We send small teams to record the insides of offices, schools and hospitals as panoramas and point clouds. Carrying a tripod from point to point takes most of their day. We want a self-driving indoor scanning robot that carries our sensors to each shooting point, stands still, records and drives on. We build and repair our own field equipment, so it must come apart with ordinary tools.

The sensors are given. The six-lens camera weighs 3.0 kg, is about 200 mm across, and has five M4 threads on a 94 mm circle (to be confirmed). The two lidars weigh 0.83 kg each, are 103.3 mm across and 71.7 mm high, with a central 1/4-20 thread and two 4 mm pin holes 88.9 mm apart.

It works on dry indoor floors among people, and must not drive down stairs. Two people lift it into a van. A dead robot must roll by hand, and the battery must change without lifting the robot.

| Need | Target or limit |
|---|---|
| Yearly volume | 20 |
| Footprint | at most 600 x 600 mm |
| Height | at most 1.4 m |
| Camera's side lenses | at least 1.0 m above the floor |
| Mass | at most 50 kg |
| Lifting | 440 N at each person's hold |
| Speed on the level | 1 m/s |
| Stop from that speed | within 0.5 m |
| Ramps | 1:12, held without power |
| Door sills | 10 mm, also from standstill |
| Working time | 4 h at 175 W mean, 24 V |
| Sensors' full turn about the vertical | within 5 s, repeated endlessly |
| Lidar tilt | set by hand, 0 to 40 degrees |
| Emergency stop | at least 0.55 m high, bears a 200 N palm |
| Cost without camera and lidars | at most 15,000 euros |

The designer's answer:

## What the rounds ask of the machine

I estimate 47 kg, or 461 N, before the changes still to come. A 1:12 ramp pulls with 461 x 0.083 = 38 N. The high camera makes tipping, not motor power, the limit on braking. Two people each carry about 230 N, so 440 N allows for a jerk of 1.9 times the weight.

## Four choices that fix the layout

| Question | Chosen | Rejected, and why |
|---|---|---|
| Wheels | Two 130 mm drive wheels in front, two 50 mm casters behind | Drive wheels midway, casters at both ends: a tighter turn, but small casters meet every sill first, and six wheels share the weight that the drive needs for grip |
| Wheel mounting | Sprung drive wheels | Four rigid wheels: on an uneven floor only three touch, and a drive wheel can hang |
| Sweeping the room | A head that turns on the body | Turning the whole robot: the tail lies about 0.41 m from the axle's middle, and at 72 deg/s swings at 0.5 m/s past people's legs |
| Body | Plate frame under formed 3 mm ABS covers | A load-bearing cone of 2 mm aluminium: at 3.8 kg it weighs about as much as ABS cone and posts together, but its seams need welding and dressing, and it can't be opened at the rear while it carries the head |

The price of front drive is that swinging tail.

## Keeping a tall robot on its wheels

The tyres stand 390 mm apart. The trailing casters touch the floor 322 mm behind the axle. The 7 kg battery lies far back, 37 mm above the floor. I estimate the centre of mass 129 mm behind the axle and 400 mm high, to be tested.

Each drive wheel then carries 461 x 193 / 322 / 2 = 138 N. Wheel and carriage weigh 35 N, which leaves 103 N for the spring. With 3 mm wire, 20 mm mean diameter and 12 coils, its rate is 81,500 x 3⁴ / (8 x 20³ x 12) = 8.6 N/mm. It is 79 mm long free and 67 mm at ride height: 12 x 8.6 = 103 N. The wheel can drop 8 mm and rise 12 mm between rubber buffers. At 50 kg the body rides about 1 mm lower.

With the nose sunk on its springs, the robot tips forward at an estimated 137 N of braking. The brakes give 2 x 3.2 / 0.065 = 98 N, and the wheel driver may brake with no more than that.

## What each axis needs and gets

- **Drive wheels.** A ramp and 0.5 m/s² together take 38 + 24 = 62 N. Two hub motors of 4 N m give 123 N. To climb a 10 mm sill a wheel needs 138 N x 34.6 mm = 4.8 N m, against a 10 N m peak. Motor, bearings, encoder and brake come as one bought unit.
- **Head.** Even 0.2 kg m² brought to 90 deg/s in 0.5 s takes 0.63 N m. A 1.2 N m gearmotor through 20 and 80 teeth gives 4.5 N m after losses. The two 6008 bearings are 55 mm apart. A 100 N push at the lenses loads the upper one with 100 x 472 / 55 = 860 N, against a static rating of about 11 kN.
- **Lidar tilt.** The angle is set once and calibrated, so a motor would only add play. A 24 mm trunnion is squeezed in a split block by two M4 screws. Each lidar sits on its 1/4-20 screw and two 4 mm pins 88.9 mm apart. Its middle lies on its tilt axis, so its weight hardly turns it. A pin in a curved slot ends the 45 degree range.

Lidars, camera and inertial unit are fixed to one head, so gear backlash stays out of the scan. A 246 mm aluminium tube, held between two plates by four M5 rods, lifts the side lenses to 1,173 mm.

## Pieces that twenty a year can pay for

The cost limit rules out injection moulds and stamping dies.

| Family | Material | Process | What it asks of the shape |
|---|---|---|---|
| Base, middle and top plates | aluminium 6061-T6, 6.35 mm | laser, then drilling jig | flat outlines; only seats are machined |
| Shelves, pans, rear panel | aluminium 5052-H32, 2.28 mm | laser, folded | one bend radius |
| Cone halves, skirt | ABS | thermoformed, routed | sloping or curved walls that leave the tool |
| Skirt rim, shoulder cap | ABS | routed | flat stock |
| Grips, neck bowl, hatch, stop collar | PETG | printed | thick where loaded |
| Mast fairing, sensor pod | ABS | printed | a flat side to print on |
| Carriages, deck, tilt blocks | aluminium 6061-T6 | milled | cut from flat bar in few set-ups |
| Spindle, pan gear | aluminium 7075-T6 | turned; gear hobbed | bearing seats in one chucking |
| Pinion | 42CrMo4 | hobbed | hub for a set screw |
| Frame posts | aluminium 6063-T6 extrusion | sawn, tapped | screws in the core |
| Buffers, cable combs | natural rubber | laser | undersize holes that grip |

The hand holds pass the lifting load through M5 screws into the middle plate. With 440 N at mid-span, the grip's 10 mm roof sees about 19 MPa, and the plate at most about 25 MPa. The plate yields at some 240 MPa; what the printed roof bears depends on its layers. The stop button stands on the rear panel, which folded flanges stiffen. A 200 N palm bends it with 200 x 387 x 103 / 490 = 16,300 N mm, on about 400 mm³, or 41 MPa, where the sheet yields at about 160 MPa.

## Knowing where the floor ends

Seven floor sensors look out under the skirt, and an eighth looks ahead from the top of the light slot. They report to a bought safety relay, which also reads the wheels' encoders. It cuts torque and closes the brakes without asking the computer. Full speed is allowed only ahead and on less than 3 degrees. On steeper ramps the robot is held to 0.25 m/s ahead, and backing to 0.05 m/s everywhere. Each brake has a latching hand lever behind its tyre, so a dead robot can roll.

## Cables through a joint that never stops

Five cables run down the spindle's 25 mm bore and plug into a slip ring, which a pin in the pan gear turns. Below it, rubber combs hold the cables behind the shelves. Motor and brake leads bow out between carriage and middle plate, to follow the springs. Each lidar's cable has an outside loop for its tilt.

## Building it, and opening it again

The chassis is built upward from the base plate: casters, posts, carriages, springs, middle plate. Electrics, shelves and the pan joint follow, then skirt, front cone, shoulder cap, neck and deck. The sensor head is wired on a bench and set on as a unit. The rear cone follows, with four screws, and is the service cover. The battery slides out through a hatch in the skirt. The pan motor unscrews from below with the head in place. All that isn't bonded comes apart with ordinary tools: hex keys and spanners, with a hook spanner for the pan joint's lock nut and a puller for its bearings.

## Check against the brief

| Target | Verdict |
|---|---|
| 20 a year | met: the only moulds are simple forming tools for cone and skirt |
| Footprint | met by the body: 542 x 533 mm. To be worked again with the changes: the front rollers take some 40 of the 67 mm left in length, and their radius and the skirt edge must share the rest |
| Height | met: 1,271 mm |
| Lens height | met: 1,173 mm |
| Mass | not shown: bought units of 23.4 kg and drawn pieces of about 23 kg leave some 3.5 kg for screws, cables and all the changes. These must be added up before release, and weight cut if they come to more |
| 440 N a hold | to be worked again for the higher holds; the present ones aren't shown to meet it, for want of the printed roof's strength. Proof lift to be done |
| 1 m/s | met: 150 rpm on 130 mm is 1.02 m/s |
| Stop in 0.5 m | to be tested on the level: 0.1 s delay at 1.02 m/s, then 98 N on 47 kg, gives 0.35 m. Missed if the robot has just run onto a falling 1:12 ramp: the 98 - 38 = 60 N that are left need at least 0.51 m. The safety relay's rules already ask for level floor to 0.7 m ahead at full speed. The lookout sensor must report such a fall 0.35 m before the wheels reach it, so that the robot slows on the level; whether it can has to be tested, and if it can't, one that can must replace it |
| 1:12, unpowered | met: 98 N against 38 N |
| 10 mm sills | missed from standstill when both casters meet the sill squarely: 185 x 20 / 15 = 247 N, against 0.8 x 276 = 221 N of grip. One caster at a time needs 123 N. Casters of 75 mm must replace these: 185 x 25.5 / 27.5 = 172 N. They need higher seats, and skirt rim and rear floor sensors must make way for their swing |
| 4 h | to be tested: 24 x 30 / 175 = 4.1 h, with a new pack run flat. Missed once it has worn to 80%, which gives 3.3 h: the pack must grow to 37 Ah, or the buyer be asked whether a change of battery may count |
| Full turn in 5 s | met: 360 / 90 + 0.5 = 4.5 s, endless |
| Tilt | met: 0 to 45 degrees |
| Emergency stop | height met: 570 mm. Palm missed as a steady push: the panel bears 200 N, but above 137 x 0.4 / 0.57 = 96 N the braked robot tips forward. The button sits this low because at 0.62 m 88 N would do it. Two front rollers, just clear of a sill, must catch the robot 200 x 0.57 / 461 = 0.25 m ahead of the centre of mass. With 12 mm of clearance and 8 mm of wheel drop over the 166 mm from axle to rollers, it tilts on before they bear it all, which adds 400 x 20 / 166 = 48 mm and puts them some 40 mm ahead of the skirt |
| Rolling a dead robot, battery change | met: brake levers, rear hatch |
| Cost | not shown: every piece must be priced before release; formed covers, laser-cut plates, printed small covers and bought hub motors serve it |

Weak spots that stay open:

- A braked robot that is pushed from behind above 137 x 0.4 / 98 = 0.56 m tips before it rolls. The brakes must be freed first, and only on a level floor. The front rollers raise that height to 200 x 0.57 / 98 = 1.16 m; a push at the camera can still tip it, so their place must be worked out again for 98 x 1.27 = 124 N m, within the footprint.
- The body nods when it stops, by an estimated 1.4 degrees under the brakes. Recording waits until the inertial unit reads still.
- Behind and at the flanks, only the lidars watch above the skirt's edge. There is no bumper, so the robot creeps that way. A pressure-sensitive edge there must stop it through the safety relay. The 600 mm leave it some 29 mm a side, and less behind. A stop from 0.25 m/s takes 25 + 15 = 40 mm on the level, and 29 + 43 = 72 mm backing down a 1:12 ramp, where the robot gains speed before the brakes bite. So the safety relay holds backing to 0.05 m/s, which takes 5 + 1 = 6 mm on the level and 9 + 7 = 16 mm down the ramp. It holds turning, on the spot and in curves, to 14 deg/s, and to 7 deg/s on more than 3 degrees, so that the tail swings at 0.1 and 0.05 m/s. The edge must yield by at least those 16 mm.
- The hand holds lie 0.2 m below the centre of mass, so both people must also steady the cone. The holds must move above it, onto the frame posts, and the 440 N be worked again there.
- The safety relay's rules, which keep the robot off stairs, must be proved on the first robot.
- The camera's screw circle must be confirmed before its plate is drilled.

## A tall robot that can still fall forward

The model below has none of the changes that are still to come. Rollers, higher holds, skirt edge, larger casters, the battery's size, the sums of mass and cost, and proof of the ramp warning hold up its release.

design.py (build123d, millimetres) builds the pieces and their assembly, and ends with product, the parts list, where each made piece names the folder of its shop programs. Its other words: bodies: what moves as one, the first standing still; joins: how the copies of a body hold; joints: a tree, each at 0 in the pose drawn; stops: copies that meet at the end of a range; loops: pins that close a linkage; couples: gears, screws, belts and cables; rolls: how it runs on the floor; springs: their two ends; cables: drawn only; order: each copy with the way it comes from, and how far; show: about six seconds of the product at work; along: threaded on before the wire is fixed; yearly: how many are made in a year; spec: the ratings, loads, sizes and flows of such a product; drives: what moves each axis; tools: tool points with their payload. Part 1 of 4:

FILE: design.py
"""Self-driving indoor scanning robot: two sprung hub motors, two casters, a cone-shaped body and a turning sensor head.

The light strip faces -y. The head has its own frame on the pan axis: u across, v backward, z as for the robot.
"""

import functools
from math import acos, atan, copysign, cos, degrees, hypot, pi, radians, sin, sqrt, tan

from build123d import *


# Stock and threads
PLATE, SHEET, BEND_R = 6.35, 2.28, 2.5
LEAD_IN = 0.5
PITCH = {2.5: 0.45, 3: 0.5, 4: 0.7, 5: 0.8, 6: 1.0, 8: 1.25}
CLEAR = {3: 3.4, 4: 4.5, 5: 5.5, 6: 6.6, 8: 9.0}
SUNK_HEAD = 2.24  # ISO 10642 head over thread diameter
CLINCH_HOLE = 5.4  # for an M4 self-clinching nut
PIN_TIGHT, PIN_FREE, DRIVE_PIN_TIGHT, PIN_DEPTH = 3.98, 4.03, 7.98, 7  # reamed for 4 and 8 mm dowels
INSERT_HOLE, INSERT_DEPTH = 4, 8  # for an M3 heat-set insert
RUBBER_T, RUBBER_GRIP = 6, 0.8  # sheet, and how much tighter it is cut than what it grips
SIDES = (1, -1)  # the robot's left, then its right


def mirrored(*spots):
    return [(s * x, y) for x, y in spots for s in SIDES]


def grid(width, depth, x=0.0, y=0.0):
    return [(x + i * width / 2, y + j * depth / 2) for j in SIDES for i in SIDES]


def around(radius, *angles):
    """Places on a circle, by their angle from the front."""
    return [(radius * sin(radians(a)), -radius * cos(radians(a))) for a in angles]


# Wheels
WHEEL_D, TYRE_W, HUB_D, WHEEL_X, AXLE_Y = 130, 32, 104, 195, -140
AXLE_Z = WHEEL_D / 2
AXLE_D, AXLE_FLATS = 15, 12  # hub motor's axle
BRAKE_D, BRAKE_PROUD = 71, 13  # its spring-applied brake, which stands out of the hub's inner side
LEVER_L, LEVER_T, LEVER_H, LEVER_HUB_D, LEVER_KNOB_D, LEVER_STUD_D, LEVER_PLAY = 105, 4, 5, 10, 12, 5, 0.1  # the brake's hand release, a cam lever behind the tyre
LEVER_CRANK, LEVER_RISE, LEVER_INSET, LEVER_THROW = (22, 48), 12, 23, 15
CASTER_D, CASTER_W, CASTER_TRAIL, CASTER_H = 50, 20, 22, 70
CASTER_AT = mirrored((180, 160))
CASTER_PLATE, CASTER_PLATE_T, CASTER_HOLES = 46, 2.5, 35
CASTER_SCREWS = [p for at in CASTER_AT for p in grid(CASTER_HOLES, CASTER_HOLES, *at)]

# Chassis
BASE_Z = CASTER_H
BASE_TOP = BASE_Z + PLATE
BASE_FRONT, BASE_BACK, BASE_HALF, BASE_NOSE_HALF, BASE_STEP_Y = -226, 186, 212, 164, -22  # the wheel units drop in ahead of the step
BASE_TAIL, BASE_TAIL_HALF, BASE_WINDOW = 210, 120, (100, 90)
PILLAR_D, PILLAR_L, PILLAR_THREAD = 19.05, 96, 16
SIDE_PILLARS, REAR_PILLARS = mirrored((185, 20)), mirrored((100, BASE_TAIL - PILLAR_D / 2))
PILLAR_AT = SIDE_PILLARS + REAR_PILLARS
MID_Z = BASE_TOP + PILLAR_L
MID_TOP = MID_Z + PLATE
MID_R = 249
GROMMET_HOLE = 24
GROMMET_AT = mirrored((98, -118)) + [(-120, 152)]
BRAKE_GROMMET_AT, BRAKE_GROMMET_HOLE = mirrored((WHEEL_X - TYRE_W / 2 - BRAKE_PROUD / 2, -76)), 16  # they hold the brakes' leads off the tyres; the hole passes a lead's plug
LEAD_BOW, LEAD_BOW_Z = 8, AXLE_Z + 36  # the leads of motors and brakes bow out, so that they reach a hanging wheel
AIR_HOLES, AIR_HOLE_D = mirrored((102, -164), (150, 100)), 40  # the floor sensors' leads pass them too

# Suspension
TRAVEL_DOWN, TRAVEL_UP = 8, 12  # from the ride height: on a level floor the spring alone carries the body, so the wheel can drop as well as rise
GUIDE_D, GUIDE_X, GUIDE_OFFSET = 12.7, 149, 34
GUIDE_AT = mirrored((GUIDE_X, AXLE_Y - GUIDE_OFFSET), (GUIDE_X, AXLE_Y + GUIDE_OFFSET))
GUIDE_SOCKET_D, GUIDE_SOCKET, GUIDE_TOP_HOLE = 12.72, 2.5, 7  # bored sockets set the posts' pitch; their tops are clamped where they stand
GUIDE_HEAD_HOLE = 12  # in the skirt, round the front posts' screws
BUSH_D, BUSH_L, BUSH_BORE, BUSH_SEAT = 22.225, 60.3, 22.26, 61  # LMB8LUU linear ball bush, set in retaining compound
BUSH_AT = [(0, s * GUIDE_OFFSET) for s in SIDES]
BUFFER_D, BUFFER_H = 28, RUBBER_T
CARRIAGE_T, CARRIAGE_W, CARRIAGE_BORE = 31.75, 101.6, 15
CARRIAGE_LOW = BASE_TOP + BUFFER_H + TRAVEL_DOWN - AXLE_Z  # above the axle
CARRIAGE_TOP = MID_Z - BUFFER_H - TRAVEL_UP - AXLE_Z
LUG_W, LUG_DROP, AXLE_SLOT = 38, 5.5, 15.1
CLAMP_SCREWS, CLAMP_THREAD, AXLE_CAP_T = grid(16, 26), 12, 9.53
LUG_NOTCH_W, LUG_NOTCH_X = 42, 82
SPRING_D, SPRING_WIRE, SPRING_COILS, SPRING_FREE = 23, 3, 12, 79  # it still presses when the carriage lies on its lower buffers
SPRING_POCKET_D, SPRING_POCKET = 25, 52
SEAT_D, SEAT_T, SEAT_SPIGOT_D, SEAT_SPIGOT = 23, 3, 15.8, 10
SPRING_AT = mirrored((GUIDE_X, AXLE_Y))
SPRING_Z = AXLE_Z + CARRIAGE_TOP - SPRING_POCKET
SPRING_L = MID_Z - SEAT_T - SPRING_Z

# Belly pan and the rail in front of it
RAIL_L, RAIL_T, RAIL_H, RAIL_THREAD = 336, 12.7, 19.05, 12
RAIL_Y = BASE_FRONT + RAIL_T / 2
RAIL_SCREWS = mirrored((50, RAIL_Y), (150, RAIL_Y))
BELLY_HALF, BELLY_Z, BELLY_FRONT = 140, 35, BASE_FRONT + RAIL_T
BELLY_BACK, BELLY_FLANGE, BELLY_FLANGE_GAP = -48, 20, 86
BELLY_SCREWS = mirrored((152, -195), (152, -76))
BELLY_NOTCH_W, BELLY_NOTCH_X = 46, 130  # through wall and bend into the floor: the axle clamps dip into it

# Floor sensors: their eyes look out and down under the skirt, three ahead, two behind and one on each flank
SENSOR_X, SENSOR_EYE_Z, SENSOR_NOSE = (96, 0, -96), 58, 8
REAR_SENSOR_X, FLANK_SENSOR_Y = 142, 100
SENSOR, SENSOR_SCREWS, SENSOR_THREAD = (28, 12, 6), mirrored((10, 0)), 8
SENSOR_DIP, SENSOR_EYE_D, SENSOR_EYE_PROUD = 30, 7, 2.5  # dipped by half its field, whose upper edge then runs level under the rim
SENSOR_DROP = BASE_Z + PLATE / 2 - SENSOR_EYE_Z

# Battery: it lies far back, against tipping, and slides out through a hatch in the skirt
BATTERY, BATTERY_PLAY = (170, 250, 120), 1
PAD_T, PAD_SIZE, PAD_FITTED = 4, (100, 28), 3
BATTERY_Y, BATTERY_Z = BASE_TAIL - PAD_FITTED - BATTERY[1] / 2, BELLY_Z + SHEET
BATTERY_FRONT, BAY_HALF = BATTERY_Y - BATTERY[1] / 2, BATTERY[0] / 2 + BATTERY_PLAY
TRAY_BACK, TRAY_FLANGE = 190, 24
TRAY_SCREWS = mirrored((102, -25), (102, 100), (102, 170))
STRAP_W, STRAP_HALF, STRAP_FOOT, STRAP_Y = 60, 90, 24, 10
STRAP_SCREWS = grid(208, 36, 0, STRAP_Y)
BAR, BAR_Z = (220, 30), 104
BAR_SCREWS, BAR_THREAD = mirrored((REAR_PILLARS[0][0], 0)), 12
HATCH_HALF, HATCH_TOP, HATCH_PLAY = 114, 164, 0.6
HATCH_SCREWS, HATCH_BOSS_D, HATCH_COUNTERBORE_D, HATCH_SEAT = mirrored((65, 0)), 18, 11, 4

# Skirt: round at the seam, swelling to four corners over the wheels
SKIRT_WALL, SKIRT_Z, SKIRT_EDGE_R = 3, 76, 6
SKIRT_TOP = MID_TOP + SKIRT_WALL
SKIRT_OPENING_R = 215
SKIRT_SWELL = [(0, 0), (15, 4), (30, 24), (43, 46), (55, 32), (70, 11), (90, 5), (110, 12), (135, 28), (160, 8), (180, 0)]  # angle from the front, swell
SKIRT_ROWS = [(SKIRT_Z, 266, 1.0), (97, 264.5, 0.94), (118, 263, 0.8), (139, 261.5, 0.55), (160, 260, 0.24), (SKIRT_TOP, 258.5, 0.0)]  # height, radius, share of the swell
RIM_H, RIM_W, RIM_EDGE_R, BOND_LINE = 12, 14, 10, 0.1
SKIRT_SCREWS = around(232, 160, 200)

# Cone and shoulder
CONE_Z, CONE_R, CONE_LEAN, CONE_WALL, CONE_GAP = 186, 257, 11.5, 3, 0.6
SHOULDER_Z, SHOULDER_SLOPE = 734, 17
CAP_T, CAP_HALF_W, CAP_HALF_L, CAP_Y, CAP_END_R, CAP_EDGE_R = 8, 145, 151, -9, 139, 5
CAP_LIFT, CAP_HOLE_R, CAP_HOLE_BEVEL = 0.3, 83.5, 1.5
CAP_SCREWS = mirrored((120, 0))
CAP_BRACKET_W, CAP_BRACKET_Y, CAP_BRACKET_LEG = 24, 14, 26
CAP_BRACKET_SCREWS = mirrored((CAP_SCREWS[0][0], 30))
LIGHT_W, LIGHT_T, LIGHT_PLAY = 10, 5, 0.15
LIGHT_LOW, LIGHT_SPLIT, LIGHT_HIGH, SKIRT_LIGHT_LOW = 194, 603, 628, 150  # above the split the slot is the lookout sensor's dark window
LOOKOUT, LOOKOUT_NOSE, LOOKOUT_WINDOW_T = (20, 30, 7), 8, 2
LOOKOUT_SCREWS, LOOKOUT_THREAD = [(0, s * 10) for s in SIDES], 5
GRIP_HALF, GRIP_LOW, GRIP_HIGH, GRIP_X, GRIP_WALL, GRIP_PLAY = 64, 157, 204, 205, 3.6, 0.6
GRIP_SCREWS, GRIP_EAR_X, GRIP_EAR_Y, GRIP_EAR_T = grid(444, 160), 232, 91, 10
GRIP_BACKING = 6.4  # on roof and sides, behind the cone's wall
LUG_ANGLES = (60, -60, 120, -120)
PEG_R, TOP_SCREW_R, COVER_LUG_W, COVER_LUG_T = 226, 130, 30, 6
PEG_SEAT, PEG_HOLE, PEG_SLIDE = 8.2, 8.8, 21  # for 8 mm dowels; the rear half slides off along the shoulder's slope
FOOT_LUG_Z, FOOT_LUG_T = SKIRT_TOP + 0.5, 10
FRONT_PEGS, REAR_PEGS, TOP_LUG_SCREWS = around(PEG_R, *LUG_ANGLES[:2]), around(PEG_R, *LUG_ANGLES[2:]), around(TOP_SCREW_R, *LUG_ANGLES[:2])
TAB_Z, TAB_L, TAB_LAP, TAB_T, TAB_R, TAB_PLAY = (450, 700), 40, 16, 5, 150, 0.5  # tongues behind the side seams
WINDOW_HALF, WINDOW_Z, WINDOW_R, BEZEL_WALL, BEZEL_PLAY = 58, (380, 655), 12, 3, 0.4  # rear window
BEZEL_SCREWS, BEZEL_EAR, BEZEL_EAR_T = mirrored((47, 256), (47, 440)), 12, 5.5

# Upper frame
POST, POST_CORE, POST_THREAD = 30, 6.8, 20  # 30 x 30 profile, slot 8
POST_SLOT = [(4.1, 0), (4.1, 2.2), (8.25, 2.2), (8.25, 4.8), (4.05, 9)]  # half width, depth
POST_X, POST_Y, POST_L = 95, 60, 481
POST_AT = grid(2 * POST_X, 2 * POST_Y)
TOP_Z = MID_TOP + POST_L
TOP_TOP = TOP_Z + PLATE
TOP_R, TOP_HALF_DEPTH = 150, 130
SHELF_Z, SHELF_HALF_DEPTH, SHELF_FLANGE, SHELF_SCREW_DROP = (330, 470), 76, 30, 19
SHELF_HALF = POST_X - POST / 2
SHELF_VENTS = mirrored((12, 0), (26, 0))
COMB, COMB_Y, RISER_Y = (144, 30), 77, 83  # the cables climb behind the shelves, each gripped in a lane of a rubber comb
LANES = {"release": (-63, 4), "computer": (-54, 5), "service": (-45, 4.5), "serial": (-36, 3), "right lidar": (-27, 4.5), "reset": (-18, 3), "router": (-9, 3), "head": (0, 3.5),
         "left lidar": (9, 4.5), "stop": (18, 4), "lan": (27, 4.5), "charge": (36, 5), "camera": (45, 5), "switch": (54, 5), "timing": (63, 3)}  # x, the cable's diameter
COMPUTER_SCREWS, ROUTER_SCREWS = grid(100, 100), grid(75, 50)  # VESA 100 for the computer
LIGHT_RAIL_W, LIGHT_RAIL_BACK, LIGHT_RAIL_LOW, LIGHT_FOOT_W, LIGHT_FOOT_Y = 24, 14, 146, 20, -218
LIGHT_NOTCH_HALF, LIGHT_NOTCH_Y = 14, (-253.5, -236)
LIGHT_RAIL_SCREWS, LIGHT_RAIL_TOP_SCREW = mirrored((24.5, -227)), (0, -121)
PANEL_W, PANEL_Y, PANEL_LEAN, PANEL_FOOT, PANEL_TAB_Y = 130, 178, 5, 23, 110
PANEL_FLANGE, PANEL_FLANGE_ENDS = 18, (24, 483)
PANEL_SCREWS, PANEL_TOP_SCREWS = mirrored((25, 192)), mirrored((52, 119))
PANEL_HOLE = 22.3  # for 22 mm panel units
STOP_AT, SWITCH_AT, RESET_AT, RELEASE_AT, CHARGE_AT, PORT_AT = (0, 387), (-20, 440), (0, 322), (20, 440), (-36, 322), (36, 322)  # the stop button sits low, against tipping
PANEL_UNITS = [SWITCH_AT, RESET_AT, RELEASE_AT, CHARGE_AT, PORT_AT]
COLLAR_D, COLLAR_BORE, COLLAR_H, COLLAR_TOP = 60, 40, 34, 5  # it lifts the stop button's mushroom clear of the cone
COLLAR_INSERTS = mirrored((25, 0))
COLLAR_SCREWS = [(STOP_AT[0] + x, STOP_AT[1] + y) for x, y in COLLAR_INSERTS]
FAN, FAN_T, FAN_AT = 80, 25, (0, 256)
FAN_SCREWS = grid(71.5, 71.5, *FAN_AT)

# Electrics on the middle plate
DRIVER, DRIVER_AT = (150, 97, 31), (0, -145)
DRIVER_SCREWS = grid(140, 60, *DRIVER_AT)
CONTACTOR_AT, RELAY_AT, FUSE_AT, LOGIC_FUSE_AT = (148, 0), (-165, 0), (-30, 140), (58, 140)
CONTACTOR_SCREWS = [(CONTACTOR_AT[0], CONTACTOR_AT[1] + s * 28) for s in SIDES]
RELAY, RELAY_SCREWS = (67.5, 98, 115), [(RELAY_AT[0], RELAY_AT[1] + s * 56) for s in SIDES]
SLOPE_SWITCH, SLOPE_SWITCH_AT, SLOPE_SWITCH_HOLES = (40, 28, 18), (-45, 104), mirrored((27, 0))
SLOPE_SWITCH_SCREWS = [(SLOPE_SWITCH_AT[0] + x, SLOPE_SWITCH_AT[1] + y) for x, y in SLOPE_SWITCH_HOLES]
FUSE_HOLES = mirrored((34, 0))
FUSE_SCREWS = [(at[0] + x, at[1] + y) for at in (FUSE_AT, LOGIC_FUSE_AT) for x, y in FUSE_HOLES]
BOARD_T, BOARD_HOLE, STANDOFF_H = 1.6, 3.2, 8
POWER_BOARD, POWER_BOARD_SCREWS = (130, 150), mirrored((60, 70), (60, 0), (60, -70))
POWER_PLUGS = {"computer": (-47, 41), "fan": (-35, 42), "router": (-21, 42), "head": (3, 41), "switch": (48, -7), "supply": (44, -43), "charge": (40, -60), "light": (-56, -52), "serial": (-59, -22),
               "release": (-44, 66), "left brake": (-12, 66), "right brake": (-28, 66), "coil": (44, 66), "safety": (58, 43), "pan": (58, 18), "lookout": (-37, -61), "guard": (-28, -53), "driver": (-4, 6)}
SENSOR_PLUGS = [*[(x, -69) for x in (-8, -19, -30, 4, -42, 18)], (-53, -61)]

# Pan joint
HEAD_TURN = -19
SLIP_RING_D, SLIP_RING_H, SLIP_RING_FOOT, SLIP_HEAD_H, SLIP_SOCKET_R = 56, 92, 6, 16, 18
SLIP_RING_SCREWS = [(0, s * 46) for s in SIDES]
DRIVE_PIN_R, DRIVE_PIN_IN = 38, 12  # a pin in the gear turns the slip ring by its fork
BEARING_D, BEARING_BORE, BEARING_W, BEARING_SPAN = 68, 40, 15, 55  # 6008-2RS
BEARING_TIGHT, BEARING_FREE = 0.01, 0.01  # the upper inner ring and the lower outer ring are pressed (k5, M7), the other two slide (g6, H7)
LAND_RELIEF, LAND_RAMP = 0.2, 4  # between the seats
HOUSING_D, HOUSING_H, HOUSING_FLANGE_D, HOUSING_FLANGE_T = 82, 99, 107, 8
HOUSING_PILOT_D, HOUSING_PILOT, HOUSING_THROAT = 70, 5, 60
HOUSING_SCREWS = around(48, 45, 135, 225, 315)
RETAINER_T, RETAINER_SPIGOT, RETAINER_GAP, RETAINER_THREAD = 5, 2.4, 0.4, 9  # the gap lets it clamp the outer rings
RETAINER_SCREWS = around(37.5, 0, 90, 180, 270)
HOUSING_TOP = TOP_TOP + HOUSING_H
RETAINER_Z = HOUSING_TOP + RETAINER_GAP
UPPER_BEARING_Z = RETAINER_Z - RETAINER_SPIGOT - BEARING_W
LOWER_BEARING_Z = UPPER_BEARING_Z - BEARING_SPAN
SHOULDER_D = 46
MODULE, GEAR_TEETH, PINION_TEETH, BACKLASH = 1.5, 80, 20, 0.08
GEAR_W, GEAR_Z, GEAR_BORE = 16, 639, 36
GEAR_HOLES, GEAR_HOLE_D = around(40, *range(0, 360, 60)), 20
KEY_W, KEY_H, KEY_L, KEY_DEPTH = 6, 4, 12, 2.5  # DIN 6885-3
LOCKNUT_THREAD, LOCKNUT_PITCH, LOCKNUT_D, LOCKNUT_T = 35, 1.5, 52, 9  # KMK 7
SPINDLE_Z, SPINDLE_BORE, SPINDLE_FLANGE_D, SPINDLE_FLANGE_T, SPINDLE_PILOT_D, SPINDLE_PILOT = 627, 25, 68, 12, 36, 4
SPINDLE_SCREWS, SPINDLE_PIN = around(28, 45, 135, 225, 315), (0, 28)
MOTOR_Y = -MODULE * (GEAR_TEETH + PINION_TEETH) / 2
MOTOR_D, MOTOR_L, MOTOR_PILOT_D, MOTOR_SHAFT_D, MOTOR_SHAFT_L, MOTOR_FLAT = 42, 96, 25, 8, 27, 3.5
MOTOR_SCREWS = around(17.5, 45, 135, 225, 315)
MOUNT, MOUNT_FLOOR, MOUNT_GAP = (100, 44.45, 36), 6, 72
MOUNT_Z = TOP_Z - MOUNT[2]
MOUNT_SCREWS, MOUNT_PINS = grid(86, 28), mirrored((43, 0))
PINION_HUB_D, PINION_HUB, PINION_W = 20, 10, 18
PINION_Z = GEAR_Z - 1 - PINION_HUB

# Neck
BOWL_R, BOWL_CENTRE_Z, BOWL_TOP, BOWL_MOUTH_R, BOWL_WALL = 101, 805, 790, 45, 3
BOWL_SCREWS = around(82, 45, 135, 225, 315)
LID_R, LID_RIM, LID_T, LID_TOP_R, LID_BOSS_R, LID_RECESS_R, LID_RECESS, LID_PILOT_D, LID_PILOT = 100, 4, 13, 90, 48, 74, 6, 40, 4
LID_COUNTERBORE_D, LID_COUNTERBORE, LID_THREAD = 9.5, 7, 12
SPINDLE_TOP = BOWL_TOP + LID_RECESS
LOOM, LOOM_R = {"camera": 180, "left lidar": 108, "timing": 36, "head": -36, "right lidar": -108}, 7  # the cables' places in the spindle, by their angle from the front

# Deck
DECK_Z, DECK_W, DECK_D, DECK_H, DECK_V, DECK_CORNER_R, DECK_EDGE_R = 813, 344, 100, 48, -16, 18, 12
DECK_TOP = DECK_Z + DECK_H
DECK_FLOOR, DECK_WALL, DECK_LIP, DECK_PLATE_T, DECK_PLAY = 6, 6, 3, 9.53, 0.1
DECK_SCREWS, DECK_PIN = grid(68, 36), (0, -38)
DECK_EDGE_SCREW_U, DECK_RIM_R = 135, 1
DECK_EDGE_THREAD, DECK_PLATE_THREAD = 9, 6
DECK_CABLE_WAY, DECK_CABLE_WAY_R = (62, 28), 8
INTERFACE, INTERFACE_U, INTERFACE_EAR_U = (52, 56, 22), 134, 12
INTERFACE_SCREWS = grid(2 * (INTERFACE_U + INTERFACE_EAR_U), 70, 0, DECK_V)
HEAD_BOARD, HEAD_BOARD_AT = (130, 28), (0, -44.5)  # in front of the mast, so that the plugs of both interfaces have room to be pulled
HEAD_BOARD_HOLES = grid(96, 20)
TIMING_PLUGS = {"camera": (-37, 8.5), "imu": (-25, 8.5), "left lidar": (-58, 0), "right lidar": (58, 0), "body": (28, 8.5)}
HEAD_BOARD_SCREWS = [(HEAD_BOARD_AT[0] + u, HEAD_BOARD_AT[1] + v) for u, v in HEAD_BOARD_HOLES]

# Mast and camera
MAST_W, MAST_D, MAST_WALL, MAST_CORNER_R, MAST_V, MAST_TOP = 76.2, 63.5, 3.175, 6, -3, 1103
MAST_SOCKET, MAST_PLAY = 2, 0.35
MAST_Z = DECK_TOP - MAST_SOCKET
MAST_L = MAST_TOP + MAST_SOCKET - MAST_Z
TIE_RODS, TIE_ROD_L, TIE_ROD_IN = grid(56, 44, 0, MAST_V), 270, 8
FAIRING_FLANK, FAIRING_BOW = (14, 2), 13  # flank at foot and top
FAIRING_SCREW_U, FAIRING_SCREW_Z, FAIRING_SEAT, FAIRING_COUNTERBORE_D = 23, 987, 7, 7.6
LOOP_V, LOOP_Z = 4, (1000, 1030)
LOOP_HOLE = 20  # passes a lidar's plug, 16 over its corners
POD_W, POD_H, POD_L, POD_R, POD_WALL, POD_Z, POD_EAR = 62, 60, 88, 22, 2.4, 972, 3
POD_SCREWS, IMU_SCREWS = [(0, s * 36) for s in SIDES], mirrored((19, 6))
IMU_CABLE_DROP, IMU_CABLE_HOLE = 18, 14
CAMERA_PLATE_D, CAMERA_PLATE_T, CAMERA_CABLE_D = 108, 12, 30
CAMERA_SCREWS = around(47, *range(0, 360, 72))  # the five M4 threads in the camera's foot; their circle is to be checked against its maker's drawing
CAMERA_COUNTERBORE_D, CAMERA_COUNTERBORE = 8, 4.5
CAMERA_Z = MAST_TOP + CAMERA_PLATE_T
CAMERA_FLAT, CAMERA_FOOT_FLAT, CAMERA_FOOT_H, CAMERA_H, LENS_Z = 62, 69, 18, 132, 58
HOOD_R, HOOD_H, HOOD_EAR, LENS_R = 44, 24, 10, 15
HOOD_SCREWS, HOOD_SCREW_Z, HOOD_SCREW_L, HOOD_THREAD, CAMERA_LAMP_Z = around(48, 45, 135, 225, 315), 3, 4, 5, 116

# Lidars and their tilt clamps
LIDAR_D, LIDAR_H, LIDAR_BASE_H, LIDAR_WINDOW_H, LIDAR_PIN_SPAN = 103.3, 71.7, 19, 38, 88.9  # VLP-16
LIDAR_U, TILT_V, TILT_Z = 127, -22, 925
TILTS, TILT_RANGE = (8, 38), 45
BLOCK_U, BLOCK_T, BLOCK_W, BLOCK_SPLIT, TILT_CAP_H = 59, 16, 48, 1, 44
TOE_L, TOE_H, TOE_R, TOE_SCREW_V = 16, 8, 6, -34.5
TOE_SCREWS = mirrored((BLOCK_U, TILT_V + TOE_SCREW_V))
BLOCK_SCREWS = [(s * BLOCK_U, TILT_V + v) for s in SIDES for v in (-15, 15)]
BLOCK_PINS = mirrored((BLOCK_U, TILT_V))
TILT_SCREW_V, TILT_COUNTERBORE_D = 17.5, 8
TILT_SCREW_SEAT, TILT_THREAD, BLOCK_THREAD, TRUNNION_THREAD = 16, 11, 13, 10
TRUNNION_D, TRUNNION_COLLAR_D, TRUNNION_COLLAR, TRUNNION_SEAT, TRUNNION_PLAY = 24, 30, 3, 1.5, 0.2
TRUNNION_SCREWS, TRUNNION_SOCKET = mirrored((7, 0)), TRUNNION_D + 0.04
STOP_PIN_D, STOP_PIN_R, STOP_SLOT_W, STOP_SLOT_DEPTH = 4, 20, 4.4, 4
CRADLE_W, CRADLE_FLOOR, CRADLE_UPRIGHT, CRADLE_T = 50, 114.3, 60.325, 6.35
CRADLE_U = BLOCK_U + BLOCK_T / 2 + TRUNNION_PLAY
CRADLE_DROP = LIDAR_H / 2 + CRADLE_T
CRADLE_LIDAR = LIDAR_U - CRADLE_U
LIDAR_PINS = [(CRADLE_LIDAR + s * LIDAR_PIN_SPAN / 2, 0) for s in SIDES]
LIDAR_SCREW_HOLE = 6.7  # for 1/4-20

UP, DOWN = (Align.CENTER, Align.CENTER, Align.MIN), (Align.CENTER, Align.CENTER, Align.MAX)
SHOULDER = Plane((0, 0, SHOULDER_Z), x_dir=(1, 0, 0), z_dir=(0, -sin(radians(SHOULDER_SLOPE)), cos(radians(SHOULDER_SLOPE))))
PANEL = Plane((0, PANEL_Y, MID_TOP), x_dir=(-1, 0, 0), z_dir=(0, cos(radians(PANEL_LEAN)), sin(radians(PANEL_LEAN))))
BEZEL = Plane(PANEL.origin, x_dir=PANEL.y_dir, z_dir=PANEL.z_dir)
CAP_HOLE_Y = (BOWL_CENTRE_Z - SHOULDER_Z) * sin(radians(SHOULDER_SLOPE))
HEAD = Rot(0, 0, HEAD_TURN)


# Features that many pieces share. Each is cut down into the plane it is given.
def level(z, down=False):
    return Plane((0, 0, z), x_dir=(1, 0, 0), z_dir=(0, 0, -1 if down else 1))


def under(spots):
    """The same places, as a plane that looks down has them."""
    return [(x, -y) for x, y in spots]


def holes(plane, spots, d, depth):
    with Locations(plane), Locations(*spots):
        Cylinder(d / 2, depth, align=DOWN, mode=Mode.SUBTRACT)


def core_depth(size, depth):
    return depth + 3 * PITCH[size]


def core_drill(size):
    return round(size - PITCH[size] + 0.01, 1)


def tapped(plane, spots, size, depth):
    holes(plane, spots, size, depth)
    holes(plane, spots, core_drill(size), core_depth(size, depth))


def reamer_drill(d):
    return round(d) - 0.2


def reamed(plane, spots, d, depth):
    holes(plane, spots, d, depth)
    holes(plane, spots, reamer_drill(d), depth + 1.5)


def mouths(plane, spots, d, wide):
    with Locations(plane), Locations(*spots):
        Cone(d / 2, wide / 2, (wide - d) / 2, align=DOWN, mode=Mode.SUBTRACT)


def countersunk(plane, spots, size, depth):
    holes(plane, spots, CLEAR[size], depth)
    mouths(plane, spots, CLEAR[size], SUNK_HEAD * size)


def turned(profile, mode=Mode.ADD):
    """A body of revolution about z from (radius, z) corners; a third number breaks that corner."""
    with BuildSketch(Plane.XZ) as section:
        Polygon(*[p[:2] for p in profile], align=None)
        for r, z, size in (p for p in profile if len(p) > 2):
            chamfer(vertices().sort_by_distance((r, z, 0))[0], size)
    revolve(section.sketch, Axis.Z, mode=mode)


def bent(plane, path, width):
    """Sheet bent along a middle line, to both sides of the plane."""
    with BuildSketch(plane) as section:
        with BuildLine():
            FilletPolyline(*path, radius=BEND_R + SHEET / 2)
        trace(line_width=SHEET)
    extrude(section.sketch, width / 2, dir=plane.z_dir, both=True)


def cone_r(z):
    return CONE_R - (z - CONE_Z) * tan(radians(CONE_LEAN))


def cone_body(inset, low, high):
    """The cone's skin, or a surface that far inside it, between two heights."""
    inset /= cos(radians(CONE_LEAN))
    return Solid.make_cone(cone_r(low) - inset, cone_r(high) - inset, high - low, Plane((0, 0, low), x_dir=(1, 0, 0), z_dir=(0, 0, 1)))


def skirt_ring(z, radii):
    """A closed curve through one radius at each angle of SKIRT_SWELL, and its mirror image."""
    half = [(a, r) for (a, _), r in zip(SKIRT_SWELL, radii)]
    spots = half + [(360 - a, r) for a, r in half[-2:0:-1]]
    return Wire([Edge.make_spline([Vector(*around(r, a)[0], z) for a, r in spots], periodic=True, parameters=[a for a, _ in spots] + [360])])


def skirt_radii(row, inset=0.0):
    """Radii of one row of the skirt, or of a surface that far inside it."""
    rows = SKIRT_ROWS[max(row - 1, 0)], SKIRT_ROWS[min(row + 1, len(SKIRT_ROWS) - 1)]
    _, radius, share = SKIRT_ROWS[row]
    slopes = [(rows[1][1] - rows[0][1] + (rows[1][2] - rows[0][2]) * swell) / (rows[1][0] - rows[0][0]) for _, swell in SKIRT_SWELL]
    return [radius + share * swell - inset * hypot(1, slope) for (_, swell), slope in zip(SKIRT_SWELL, slopes)]


@functools.cache
def skirt_body(inset=0.0):
    with BuildPart() as body:
        add(Solid.make_loft([skirt_ring(row[0], skirt_radii(k, inset)) for k, row in enumerate(SKIRT_ROWS)]))
        if inset:
            split(bisect_by=level(SKIRT_TOP - inset), keep=Keep.BOTTOM)
        fillet(edges().group_by(Axis.Z)[-1], SKIRT_EDGE_R - inset)
    return body.part


def gear_outline(teeth):
    """Involute teeth of 20 degrees, one of them on +x."""
    pitch_r = MODULE * teeth / 2
    base_r, root_r, tip_r = pitch_r * cos(radians(20)), pitch_r - 1.25 * MODULE, pitch_r + MODULE
    involute = lambda r: tan(acos(base_r / r)) - acos(base_r / r)
    half = lambda r: (pi * MODULE / 2 - BACKLASH) / (2 * pitch_r) + involute(pitch_r) - involute(max(r, base_r))
    spot = lambda r, a: (r * cos(a), r * sin(a))
    low = max(base_r, root_r)
    with BuildSketch() as outline:
        with BuildLine():
            for k in range(teeth):
                a, step = 2 * pi * k / teeth, 2 * pi / teeth
                for s in SIDES:
                    ThreePointArc(*[spot(r, a + s * half(r)) for r in (low, pitch_r, tip_r)])
                    if low > root_r:
                        Line(spot(root_r, a + s * half(low)), spot(low, a + s * half(low)))
                Line(spot(tip_r, a - half(tip_r)), spot(tip_r, a + half(tip_r)))
                Line(spot(root_r, a + half(low)), spot(root_r, a + step - half(low)))
        make_face()
    return outline.sketch


# Chassis
def back_face(y, z=0.0):
    return Plane((0, y, z), x_dir=(-1, 0, 0), z_dir=(0, 1, 0))


def edge_seat(x, y, out):
    """On the base plate's edge, facing out."""
    return Plane((x, y, PLATE / 2), x_dir=(-out[1], out[0], 0), z_dir=(*out, 0))


SENSOR_SEATS = [*[edge_seat(x, BASE_FRONT, (0, -1)) for x in SENSOR_X], *[edge_seat(s * REAR_SENSOR_X, BASE_BACK, (0, 1)) for s in SIDES], *[edge_seat(s * BASE_HALF, FLANK_SENSOR_Y, (s, 0)) for s in SIDES]]


def make_base_plate():
    """The battery's bay is open to the rear."""
    with BuildPart() as part:
        with BuildSketch():
            notch = [(BASE_NOSE_HALF, AXLE_Y - LUG_NOTCH_W / 2), (LUG_NOTCH_X, AXLE_Y - LUG_NOTCH_W / 2), (LUG_NOTCH_X, AXLE_Y + LUG_NOTCH_W / 2), (BASE_NOSE_HALF, AXLE_Y + LUG_NOTCH_W / 2)]
            tail = [(BASE_TAIL_HALF, BASE_BACK), (BASE_TAIL_HALF, BASE_TAIL), (BAY_HALF, BASE_TAIL), (BAY_HALF, BATTERY_FRONT)]
            half = [(BASE_NOSE_HALF, BASE_FRONT), *notch, (BASE_NOSE_HALF, BASE_STEP_Y), (BASE_HALF, BASE_STEP_Y), (BASE_HALF, BASE_BACK), *tail]
            Polygon(*half, *[(-x, y) for x, y in half[::-1]], align=None)
            over_caster = lambda v: hypot(abs(v.X) - BASE_HALF, v.Y - BASE_BACK) < 1
            fillet([v for v in vertices() if not over_caster(v)], 6)
            fillet([v for v in vertices() if over_caster(v)], 16)
            with Locations((0, AXLE_Y)):
                RectangleRounded(*BASE_WINDOW, 20, mode=Mode.SUBTRACT)
        extrude(amount=PLATE)
        top = level(PLATE)
        holes(top, PILLAR_AT + GUIDE_AT, CLEAR[6], PLATE)
        holes(top, GUIDE_AT, GUIDE_SOCKET_D, GUIDE_SOCKET)
        mouths(top, GUIDE_AT, GUIDE_SOCKET_D, GUIDE_SOCKET_D + 0.6)
        holes(top, RAIL_SCREWS, CLEAR[5], PLATE)
        holes(top, BASE_M5, 5, PLATE)
        for seat in SENSOR_SEATS:
            tapped(seat, SENSOR_SCREWS, 3, SENSOR_THREAD)
    return part.part


BASE_M5 = CASTER_SCREWS + BELLY_SCREWS + TRAY_SCREWS + STRAP_SCREWS
MID_M4 = DRIVER_SCREWS + CONTACTOR_SCREWS + RELAY_SCREWS + SLOPE_SWITCH_SCREWS + FUSE_SCREWS + PANEL_SCREWS + LIGHT_RAIL_SCREWS + SKIRT_SCREWS


def peg_slots(z):
    with BuildSketch(level(z)) as slots:
        with Locations(*[(x, y + PEG_SLIDE / 2) for x, y in REAR_PEGS]):
            SlotCenterToCenter(PEG_SLIDE, PEG_HOLE, rotation=90)
    return slots.sketch


def make_middle_plate():
    with BuildPart() as part:
        with BuildSketch():
            Circle(MID_R)
            with Locations(*mirrored((GRIP_X - 1 + 40, 0))):
                RectangleRounded(80, 2 * GRIP_HALF + 2, 3, mode=Mode.SUBTRACT)
            with Locations((0, LIGHT_NOTCH_Y[1] - 20)):
                RectangleRounded(2 * LIGHT_NOTCH_HALF, 40, 3, mode=Mode.SUBTRACT)
        extrude(amount=PLATE)
        top = level(PLATE)
        holes(top, AIR_HOLES, AIR_HOLE_D, PLATE)
        holes(top, GROMMET_AT, GROMMET_HOLE, PLATE)
        holes(top, BRAKE_GROMMET_AT, BRAKE_GROMMET_HOLE, PLATE)
        holes(top, POST_AT, CLEAR[8], PLATE)
        countersunk(top, PILLAR_AT, 6, PLATE)
        holes(top, GUIDE_AT, GUIDE_TOP_HOLE, PLATE)
        countersunk(top, SPRING_AT, 5, PLATE)
        holes(top, FRONT_PEGS, PEG_HOLE, PLATE)
        extrude(peg_slots(0), PLATE, mode=Mode.SUBTRACT)
        holes(top, GRIP_SCREWS, 5, PLATE)
        holes(top, MID_M4, 4, PLATE)
        holes(top, POWER_BOARD_SCREWS, 3, PLATE)
    return part.part


def column(d, length):
    with BuildPart() as part:
        turned([(0, 0), (d / 2, 0, LEAD_IN), (d / 2, length, LEAD_IN), (0, length)])
        for end in (level(length), level(0, down=True)):
            tapped(end, [(0, 0)], 6, PILLAR_THREAD)
    return part.part


def make_pillar():
    return column(PILLAR_D, PILLAR_L)


def make_guide_post():
    return column(GUIDE_D, PILLAR_L + GUIDE_SOCKET)


def make_rear_pillar():
    """Square: the battery's bar is screwed to its back."""
    with BuildPart() as part:
        Box(PILLAR_D, PILLAR_D, PILLAR_L, align=UP)
        for end in (level(PILLAR_L), level(0, down=True)):
            tapped(end, [(0, 0)], 6, PILLAR_THREAD)
        tapped(back_face(PILLAR_D / 2, BAR_Z - BASE_TOP), [(0, 0)], 5, BAR_THREAD)
    return part.part


def make_carriage():
    """Its origin lies on the axle. The cap presses the axle's flat into the slot."""
    with BuildPart() as part:
        with Locations((0, 0, CARRIAGE_LOW)):
            Box(CARRIAGE_T, CARRIAGE_W, CARRIAGE_TOP - CARRIAGE_LOW, align=UP)
            Box(CARRIAGE_T, LUG_W, CARRIAGE_LOW + LUG_DROP, align=DOWN)
        with Locations((0, 0, AXLE_FLATS / 2)):
            Box(CARRIAGE_T, AXLE_SLOT, AXLE_FLATS, align=DOWN, mode=Mode.SUBTRACT)
        top = level(CARRIAGE_TOP)
        holes(top, BUSH_AT, CARRIAGE_BORE, CARRIAGE_TOP - CARRIAGE_LOW)
        holes(top, BUSH_AT, BUSH_BORE, BUSH_SEAT)
        mouths(top, BUSH_AT, BUSH_BORE, BUSH_BORE + 2 * LEAD_IN)
        holes(top, [(0, 0)], SPRING_POCKET_D, SPRING_POCKET)
        mouths(top, [(0, 0)], SPRING_POCKET_D, SPRING_POCKET_D + 2 * LEAD_IN)
        tapped(level(-LUG_DROP, down=True), CLAMP_SCREWS, 5, CLAMP_THREAD)
    return part.part


def make_axle_cap():
    with BuildPart() as part:
        with BuildSketch():
            RectangleRounded(CARRIAGE_T, LUG_W + 2, 3)
        extrude(amount=AXLE_CAP_T)
        holes(level(AXLE_CAP_T), CLAMP_SCREWS, CLEAR[5], AXLE_CAP_T)
    return part.part


def ring(outside, inside, height):
    with BuildPart() as part:
        Cylinder(outside / 2, height, align=UP)
        holes(level(height), [(0, 0)], inside, height)
    return part.part


def make_wheel_spring():
    return ring(SPRING_D, SPRING_D - 2 * SPRING_WIRE, SPRING_L)


def make_buffer():
    """Its hole is undersize, so that it grips the post."""
    return ring(BUFFER_D, GUIDE_D - RUBBER_GRIP, BUFFER_H)


def make_spring_seat():
    height = SEAT_T + SEAT_SPIGOT
    with BuildPart() as part:
        turned([(0, 0), (SEAT_D / 2, 0, LEAD_IN), (SEAT_D / 2, SEAT_T), (SEAT_SPIGOT_D / 2, SEAT_T), (SEAT_SPIGOT_D / 2, height, 1), (0, height)])
        holes(level(height), [(0, 0)], 5, height)
    return part.part


def make_front_rail():
    with BuildPart() as part:
        Box(RAIL_L, RAIL_T, RAIL_H, align=DOWN)
        tapped(level(0), [(x, 0) for x, _ in RAIL_SCREWS], 5, RAIL_THREAD)
    return part.part


def make_belly_pan():
    """Guards the motors' leads."""
    height, t, zone = BASE_Z - BELLY_Z, SHEET / 2, BEND_R + SHEET + 1.5
    wall, lip, length, middle = BELLY_HALF - t, BELLY_HALF + BELLY_FLANGE, BELLY_BACK - BELLY_FRONT, (BELLY_BACK + BELLY_FRONT) / 2
    with BuildPart() as part:
        bent(Plane.XZ.offset(-middle), [(-lip, height - t), (-wall, height - t), (-wall, t), (wall, t), (wall, height - t), (lip, height - t)], length - 2 * zone)
        with Locations((0, AXLE_Y, height - zone)):
            Box(2 * lip, BELLY_FLANGE_GAP, height, align=UP, mode=Mode.SUBTRACT)
        with Locations(*mirrored(((BELLY_NOTCH_X + lip) / 2, AXLE_Y))):
            Box(lip - BELLY_NOTCH_X, BELLY_NOTCH_W, height, align=UP, mode=Mode.SUBTRACT)
        bent(Plane.YZ, [(BELLY_FRONT + t, height - 1), (BELLY_FRONT + t, t), (BELLY_BACK - t, t), (BELLY_BACK - t, height - 1)], 2 * (BELLY_HALF - zone))
        holes(level(height), BELLY_SCREWS, CLEAR[5], SHEET)
    return part.part


def make_battery_tray():
    """A channel that the battery slides in. It ties the two sides of the base plate together."""
    height, t = BASE_Z - BELLY_Z, SHEET / 2
    wall, lip = BAY_HALF + t, BAY_HALF + TRAY_FLANGE
    with BuildPart() as part:
        bent(Plane.XZ.offset(-(TRAY_BACK + BATTERY_FRONT) / 2), [(-lip, height - t), (-wall, height - t), (-wall, t), (wall, t), (wall, height - t), (lip, height - t)], TRAY_BACK - BATTERY_FRONT)
        holes(level(height), TRAY_SCREWS, CLEAR[5], SHEET)
    return part.part


def make_battery_bar():
    """Presses the battery against the end of its bay, and carries the hatch."""
    with BuildPart() as part:
        with BuildSketch():
            RectangleRounded(*BAR, 4)
        extrude(amount=PLATE)
        holes(level(PLATE), BAR_SCREWS, CLEAR[5], PLATE)
        holes(level(PLATE), HATCH_SCREWS, 4, PLATE)
    return part.part


def make_battery_strap():
    t = SHEET / 2
    top, leg = BATTERY_Z + BATTERY[2] + PAD_FITTED + t - BASE_TOP, STRAP_HALF - t
    with BuildPart() as part:
        bent(Plane.XZ, [(-leg - STRAP_FOOT, t), (-leg, t), (-leg, top), (leg, top), (leg, t), (leg + STRAP_FOOT, t)], STRAP_W)
        holes(level(SHEET), [(x, y - STRAP_Y) for x, y in STRAP_SCREWS], CLEAR[5], SHEET)
    return part.part


def make_battery_pad():
    """Foam, squeezed by a quarter between the battery and its strap or bar."""
    with BuildPart() as part:
        with BuildSketch():
            RectangleRounded(*PAD_SIZE, 5)
        extrude(amount=PAD_T)
    return part.part


# Upper frame
def post_outline():
    side = [(-w, POST / 2 - d) for w, d in POST_SLOT] + [(w, POST / 2 - d) for w, d in POST_SLOT[::-1]] + [(POST / 2 - 1, POST / 2), (POST / 2, POST / 2 - 1)]
    return [(x * c + y * s, y * c - x * s) for c, s in ((1, 0), (0, 1), (-1, 0), (0, -1)) for x, y in side]


POST_SLOT_FLOOR = Plane.YZ.offset(POST / 2 - POST_SLOT[-1][1])
POST_CROSS_HOLES = [(0, z - SHELF_SCREW_DROP - MID_TOP) for z in SHELF_Z]


def make_frame_post():
    """The shelves' screws pass through it from outside, which sets their height."""
    with BuildPart() as part:
        with BuildSketch():
            Polygon(*post_outline()[::-1], align=None)
            Circle(POST_CORE / 2, mode=Mode.SUBTRACT)
        extrude(amount=POST_L)
        for end in (level(POST_L), level(0, down=True)):
            holes(end, [(0, 0)], 8, POST_THREAD)
        holes(POST_SLOT_FLOOR, POST_CROSS_HOLES, CLEAR[4], POST)
    return part.part


def make_shelf():
    t = SHEET / 2
    with BuildPart() as part:
        bent(Plane.XZ, [(t - SHELF_HALF, -SHELF_FLANGE), (t - SHELF_HALF, -t), (SHELF_HALF - t, -t), (SHELF_HALF - t, -SHELF_FLANGE)], 2 * SHELF_HALF_DEPTH)
        holes(Plane.YZ.offset(SHELF_HALF), [(s * POST_Y, -SHELF_SCREW_DROP) for s in SIDES], CLINCH_HOLE, 2 * SHELF_HALF)
        holes(level(0), COMPUTER_SCREWS + ROUTER_SCREWS + SLIP_RING_SCREWS, CLEAR[4], SHEET)
        with BuildSketch():
            with Locations(*SHELF_VENTS):
                SlotOverall(100, 8, rotation=90)
        extrude(amount=-SHEET, mode=Mode.SUBTRACT)
    return part.part


def keyhole(at, d):
    """Grips a cable, which is pushed in sideways through a slit with its plugs on."""
    with BuildSketch() as outline:
        with Locations(Pos(*at) * Rot(0, 0, 90)):
            Circle((d - RUBBER_GRIP / 2) / 2)
            Rectangle(20, d / 2, align=(Align.MIN, Align.CENTER))
    return outline.sketch


def make_cable_comb():
    with BuildPart() as part:
        with BuildSketch():
            with Locations((0, COMB_Y)):
                RectangleRounded(*COMB, 3)
        extrude(amount=RUBBER_T)
        for x, d in LANES.values():
            extrude(keyhole((x, RISER_Y), d), RUBBER_T, mode=Mode.SUBTRACT)
    return part.part


TOP_M4 = TOP_LUG_SCREWS + CAP_BRACKET_SCREWS + PANEL_TOP_SCREWS + [LIGHT_RAIL_TOP_SCREW]
TOP_MOUNT_SCREWS, TOP_MOUNT_PINS = [(x, y + MOTOR_Y) for x, y in MOUNT_SCREWS], [(x, y + MOTOR_Y) for x, y in MOUNT_PINS]


def top_plate_outline():
    with BuildSketch() as outline:
        Circle(TOP_R)
        Rectangle(2 * TOP_R + 2, 2 * TOP_HALF_DEPTH, mode=Mode.INTERSECT)
    return outline.sketch

def make_top_plate():
    with BuildPart() as part:
        extrude(top_plate_outline(), PLATE)
        top = level(PLATE)
        holes(top, [(0, 0)], HOUSING_PILOT_D, PLATE)
        mouths(top, [(0, 0)], HOUSING_PILOT_D, HOUSING_PILOT_D + 2 * LEAD_IN)
        holes(top, POST_AT, CLEAR[8], PLATE)
        holes(top, HOUSING_SCREWS + TOP_MOUNT_SCREWS, 5, PLATE)
        holes(top, TOP_M4, 4, PLATE)
        holes(top, TOP_MOUNT_PINS, PIN_FREE, PLATE)
    return part.part


def make_rear_panel():
    """Its side flanges bear a palm's blow on the stop button. It carries the cone's rear half."""
    t, lean = SHEET / 2, radians(PANEL_LEAN)
    middle = lambda z: (PANEL_Y - t / cos(lean) - z * tan(lean), z)
    height, face = TOP_TOP - MID_TOP, Plane(PANEL.origin - (0, 0, MID_TOP), PANEL.x_dir, PANEL.z_dir)
    with BuildPart() as part:
        bent(Plane.YZ, [(PANEL_Y + PANEL_FOOT, t), middle(t), middle(height + t), (PANEL_TAB_Y, height + t)], PANEL_W)
        side, (low, high) = PANEL_W / 2 + BEND_R + SHEET, PANEL_FLANGE_ENDS
        across = Plane(face.from_local_coords((0, (low + high) / 2)), face.x_dir, -face.y_dir)
        bent(across, [(-side, -PANEL_FLANGE), (-side, -t), (side, -t), (side, -PANEL_FLANGE)], high - low)
        holes(level(SHEET), PANEL_SCREWS, CLEAR[4], SHEET)
        holes(level(height + SHEET), PANEL_TOP_SCREWS, CLEAR[4], SHEET)
        holes(face, [STOP_AT, *PANEL_UNITS], PANEL_HOLE, SHEET)
        holes(face, COLLAR_SCREWS, CLEAR[3], SHEET)
        holes(face, FAN_SCREWS, CLEAR[4], SHEET)
        holes(face, BEZEL_SCREWS, CLINCH_HOLE, SHEET)
        with BuildSketch(face):
            for y in range(-32, 33, 8):
                with Locations((FAN_AT[0], FAN_AT[1] + y)):
                    SlotOverall(2 * round(sqrt((FAN / 2 - 2) ** 2 - y * y)), 5)
        extrude(amount=-SHEET, mode=Mode.SUBTRACT)
    return part.part


def make_stop_collar():
    with BuildPart() as part:
        turned([(COLLAR_BORE / 2, 0), (COLLAR_D / 2, 0), (COLLAR_D / 2, COLLAR_H, 2), (PANEL_HOLE / 2, COLLAR_H), (PANEL_HOLE / 2, COLLAR_H - COLLAR_TOP), (COLLAR_BORE / 2, COLLAR_H - COLLAR_TOP)])
        holes(level(0, down=True), COLLAR_INSERTS, INSERT_HOLE, INSERT_DEPTH)
    return part.part


def front_plane(z, back=0.0):
    """Faces out from the cone's front line, or from that far behind it; its y runs up the slope."""
    return Plane((0, back - cone_r(z), z), x_dir=(1, 0, 0), z_dir=(0, -cos(radians(CONE_LEAN)), sin(radians(CONE_LEAN))))


LOOKOUT_DEPTH = LIGHT_RAIL_BACK * cos(radians(CONE_LEAN))
LOOKOUT_SEAT = front_plane((LIGHT_SPLIT + LIGHT_HIGH) / 2).offset(-LOOKOUT_DEPTH)


def make_light_rail():
    """Carries the LED tape, and above it the lookout sensor."""
    t = SHEET / 2
    middle = lambda z: (LIGHT_RAIL_BACK + t / cos(radians(CONE_LEAN)) - cone_r(z), z)
    reach = LIGHT_RAIL_SCREWS[0][0] + LIGHT_FOOT_W / 2
    with BuildPart() as part:
        bent(Plane.YZ, [middle(LIGHT_RAIL_LOW), middle(TOP_TOP + t), (LIGHT_RAIL_TOP_SCREW[1] + 9, TOP_TOP + t)], LIGHT_RAIL_W)
        for x, _ in LIGHT_RAIL_SCREWS:
            bent(Plane.YZ.offset(x), [(LIGHT_FOOT_Y, SKIRT_TOP + t), middle(SKIRT_TOP + t), middle(SKIRT_TOP + 15)], LIGHT_FOOT_W)
        with BuildSketch(front_plane(SKIRT_TOP + 10, LIGHT_RAIL_BACK)):
            Polygon((-reach, 0), (reach, 0), (reach, 14), (LIGHT_RAIL_W / 2, 50), (-LIGHT_RAIL_W / 2, 50), (-reach, 14), align=None)
        extrude(amount=-SHEET)
        holes(level(SKIRT_TOP + SHEET), LIGHT_RAIL_SCREWS, CLEAR[4], SHEET)
        holes(level(TOP_TOP + SHEET), [LIGHT_RAIL_TOP_SCREW], CLEAR[4], SHEET)
        holes(LOOKOUT_SEAT, LOOKOUT_SCREWS, CLEAR[3], SHEET)
    return part.part


def make_cap_bracket():
    t, slope = SHEET / 2, radians(SHOULDER_SLOPE)
    seat = Plane((0, 0, SHOULDER_Z - TOP_TOP), SHOULDER.x_dir, SHOULDER.z_dir).offset(CAP_LIFT)
    middle = lambda y: (y, SHOULDER_Z - TOP_TOP + (CAP_LIFT - t) / cos(slope) + y * tan(slope))
    with BuildPart() as part:
        bent(Plane.YZ, [(CAP_BRACKET_Y + CAP_BRACKET_LEG, t), (CAP_BRACKET_Y, t), middle(CAP_BRACKET_Y), middle(CAP_BRACKET_Y - CAP_BRACKET_LEG)], CAP_BRACKET_W)
        holes(level(SHEET), [(0, CAP_BRACKET_SCREWS[0][1])], CLEAR[4], SHEET)
        holes(seat, [(0, 0)], CLINCH_HOLE, SHEET)
    return part.part


# Covers. Most of the large ones keep the robot's own origin, since they are cut from one skin.
SKIRT_M4 = LIGHT_RAIL_SCREWS + SKIRT_SCREWS


def light_notch():
    with BuildSketch(level(SKIRT_TOP + 1)) as notch:
        with Locations((0, LIGHT_NOTCH_Y[0] + 30)):
            RectangleRounded(2 * LIGHT_NOTCH_HALF, 60, 4.5)
    return notch.sketch


def hatch_outline(play=0.0):
    with BuildSketch(back_face(BASE_TAIL, HATCH_TOP / 2)) as outline:
        Rectangle(2 * (HATCH_HALF - play), HATCH_TOP - 2 * play)
    return outline.sketch


def make_skirt():
    with BuildPart() as part:
        add(skirt_body())
        add(skirt_body(SKIRT_WALL), mode=Mode.SUBTRACT)
        holes(level(SKIRT_TOP), [(0, 0)], 2 * SKIRT_OPENING_R, SKIRT_WALL)
        extrude(light_notch(), -SKIRT_WALL - 5, mode=Mode.SUBTRACT)
        extrude(hatch_outline(), CONE_R, mode=Mode.SUBTRACT)
        with Locations((0, 0, GRIP_LOW - GRIP_PLAY)):
            Box(3 * CONE_R, 2 * (GRIP_HALF + GRIP_PLAY), 50, align=UP, mode=Mode.SUBTRACT)
        with Locations((0, -CONE_R, SKIRT_LIGHT_LOW)):
            Box(LIGHT_W + 2 * LIGHT_PLAY, 30, 50, align=UP, mode=Mode.SUBTRACT)
        top = level(SKIRT_TOP)
        holes(top, SKIRT_M4, CLEAR[4], SKIRT_WALL)
        holes(top, GRIP_SCREWS, CLEAR[5], SKIRT_WALL)
        holes(top, GUIDE_AT[:2], GUIDE_HEAD_HOLE, SKIRT_WALL)
        holes(top, FRONT_PEGS, PEG_HOLE, SKIRT_WALL)
        extrude(peg_slots(SKIRT_TOP), -SKIRT_WALL, mode=Mode.SUBTRACT)
    return part.part


def rim_opening(z):
    return Face(skirt_ring(z, [r - RIM_W for r in skirt_radii(0)]))


def make_skirt_rim():
    """Bonded under the skirt: it stiffens the edge and rounds it under."""
    with BuildPart() as part:
        extrude(Face(skirt_ring(0, skirt_radii(0))), RIM_H, dir=(0, 0, -1))
        fillet(edges().group_by(Axis.Z)[0], RIM_EDGE_R)
        extrude(rim_opening(0), RIM_H, dir=(0, 0, -1), mode=Mode.SUBTRACT)
        extrude(hatch_outline().moved(Pos(0, 0, -SKIRT_Z)), CONE_R, mode=Mode.SUBTRACT)
    return part.part


def make_battery_hatch():
    """It continues skirt and rim, and stands on the battery's bar with two bosses."""
    seat = back_face(BASE_TAIL + PLATE, BAR_Z)
    with BuildPart() as room:
        add(skirt_body(SKIRT_WALL))
        holes(seat.offset(CONE_R), HATCH_SCREWS, HATCH_BOSS_D, CONE_R)
    with BuildPart() as part:
        add(skirt_body())
        extrude(faces().sort_by(Axis.Z)[0], RIM_H, dir=(0, 0, -1))
        fillet(edges().group_by(Axis.Z)[0], RIM_EDGE_R)
        add(room.part, mode=Mode.SUBTRACT)
        extrude(rim_opening(SKIRT_Z), RIM_H, dir=(0, 0, -1), mode=Mode.SUBTRACT)
        extrude(hatch_outline(HATCH_PLAY), CONE_R, mode=Mode.INTERSECT)
        holes(seat.offset(HATCH_SEAT), HATCH_SCREWS, CLEAR[4], HATCH_SEAT)
        holes(seat.offset(HATCH_SEAT + CONE_R), HATCH_SCREWS, HATCH_COUNTERBORE_D, CONE_R)
    return part.part


def cone_half(side):
    """The shell on the front (-1) or rear (1) side, with its half of each grip's notch."""
    with BuildPart() as half:
        add(cone_body(0, CONE_Z, BOWL_CENTRE_Z))
        add(cone_body(CONE_WALL, CONE_Z, BOWL_CENTRE_Z), mode=Mode.SUBTRACT)
        split(bisect_by=Plane((0, side * CONE_GAP / 2, 0), z_dir=(0, side, 0)))
        split(bisect_by=SHOULDER, keep=Keep.BOTTOM)
        with Locations((0, 0, GRIP_HIGH + GRIP_PLAY)):
            Box(3 * CONE_R, 2 * (GRIP_HALF + GRIP_PLAY), 50, align=DOWN, mode=Mode.SUBTRACT)
    return half.part


def light_slot():
    with BuildSketch(Plane.XZ) as slot:
        with Locations((0, (LIGHT_LOW + LIGHT_HIGH) / 2)):
            SlotOverall(LIGHT_HIGH - LIGHT_LOW, LIGHT_W + 2 * LIGHT_PLAY, rotation=90)
    return slot.sketch


def rear_window(grow=0.0):
    with BuildSketch(Plane.XZ) as window:
        with Locations((0, sum(WINDOW_Z) / 2)):
            RectangleRounded(2 * (WINDOW_HALF + grow), WINDOW_Z[1] - WINDOW_Z[0] + 2 * grow, WINDOW_R + grow)
    return window.sketch


def make_cone_front():
    with BuildPart() as part:
        add(cone_half(-1))
        extrude(light_slot(), 2 * CONE_R, dir=(0, -1, 0), mode=Mode.SUBTRACT)
    return part.part
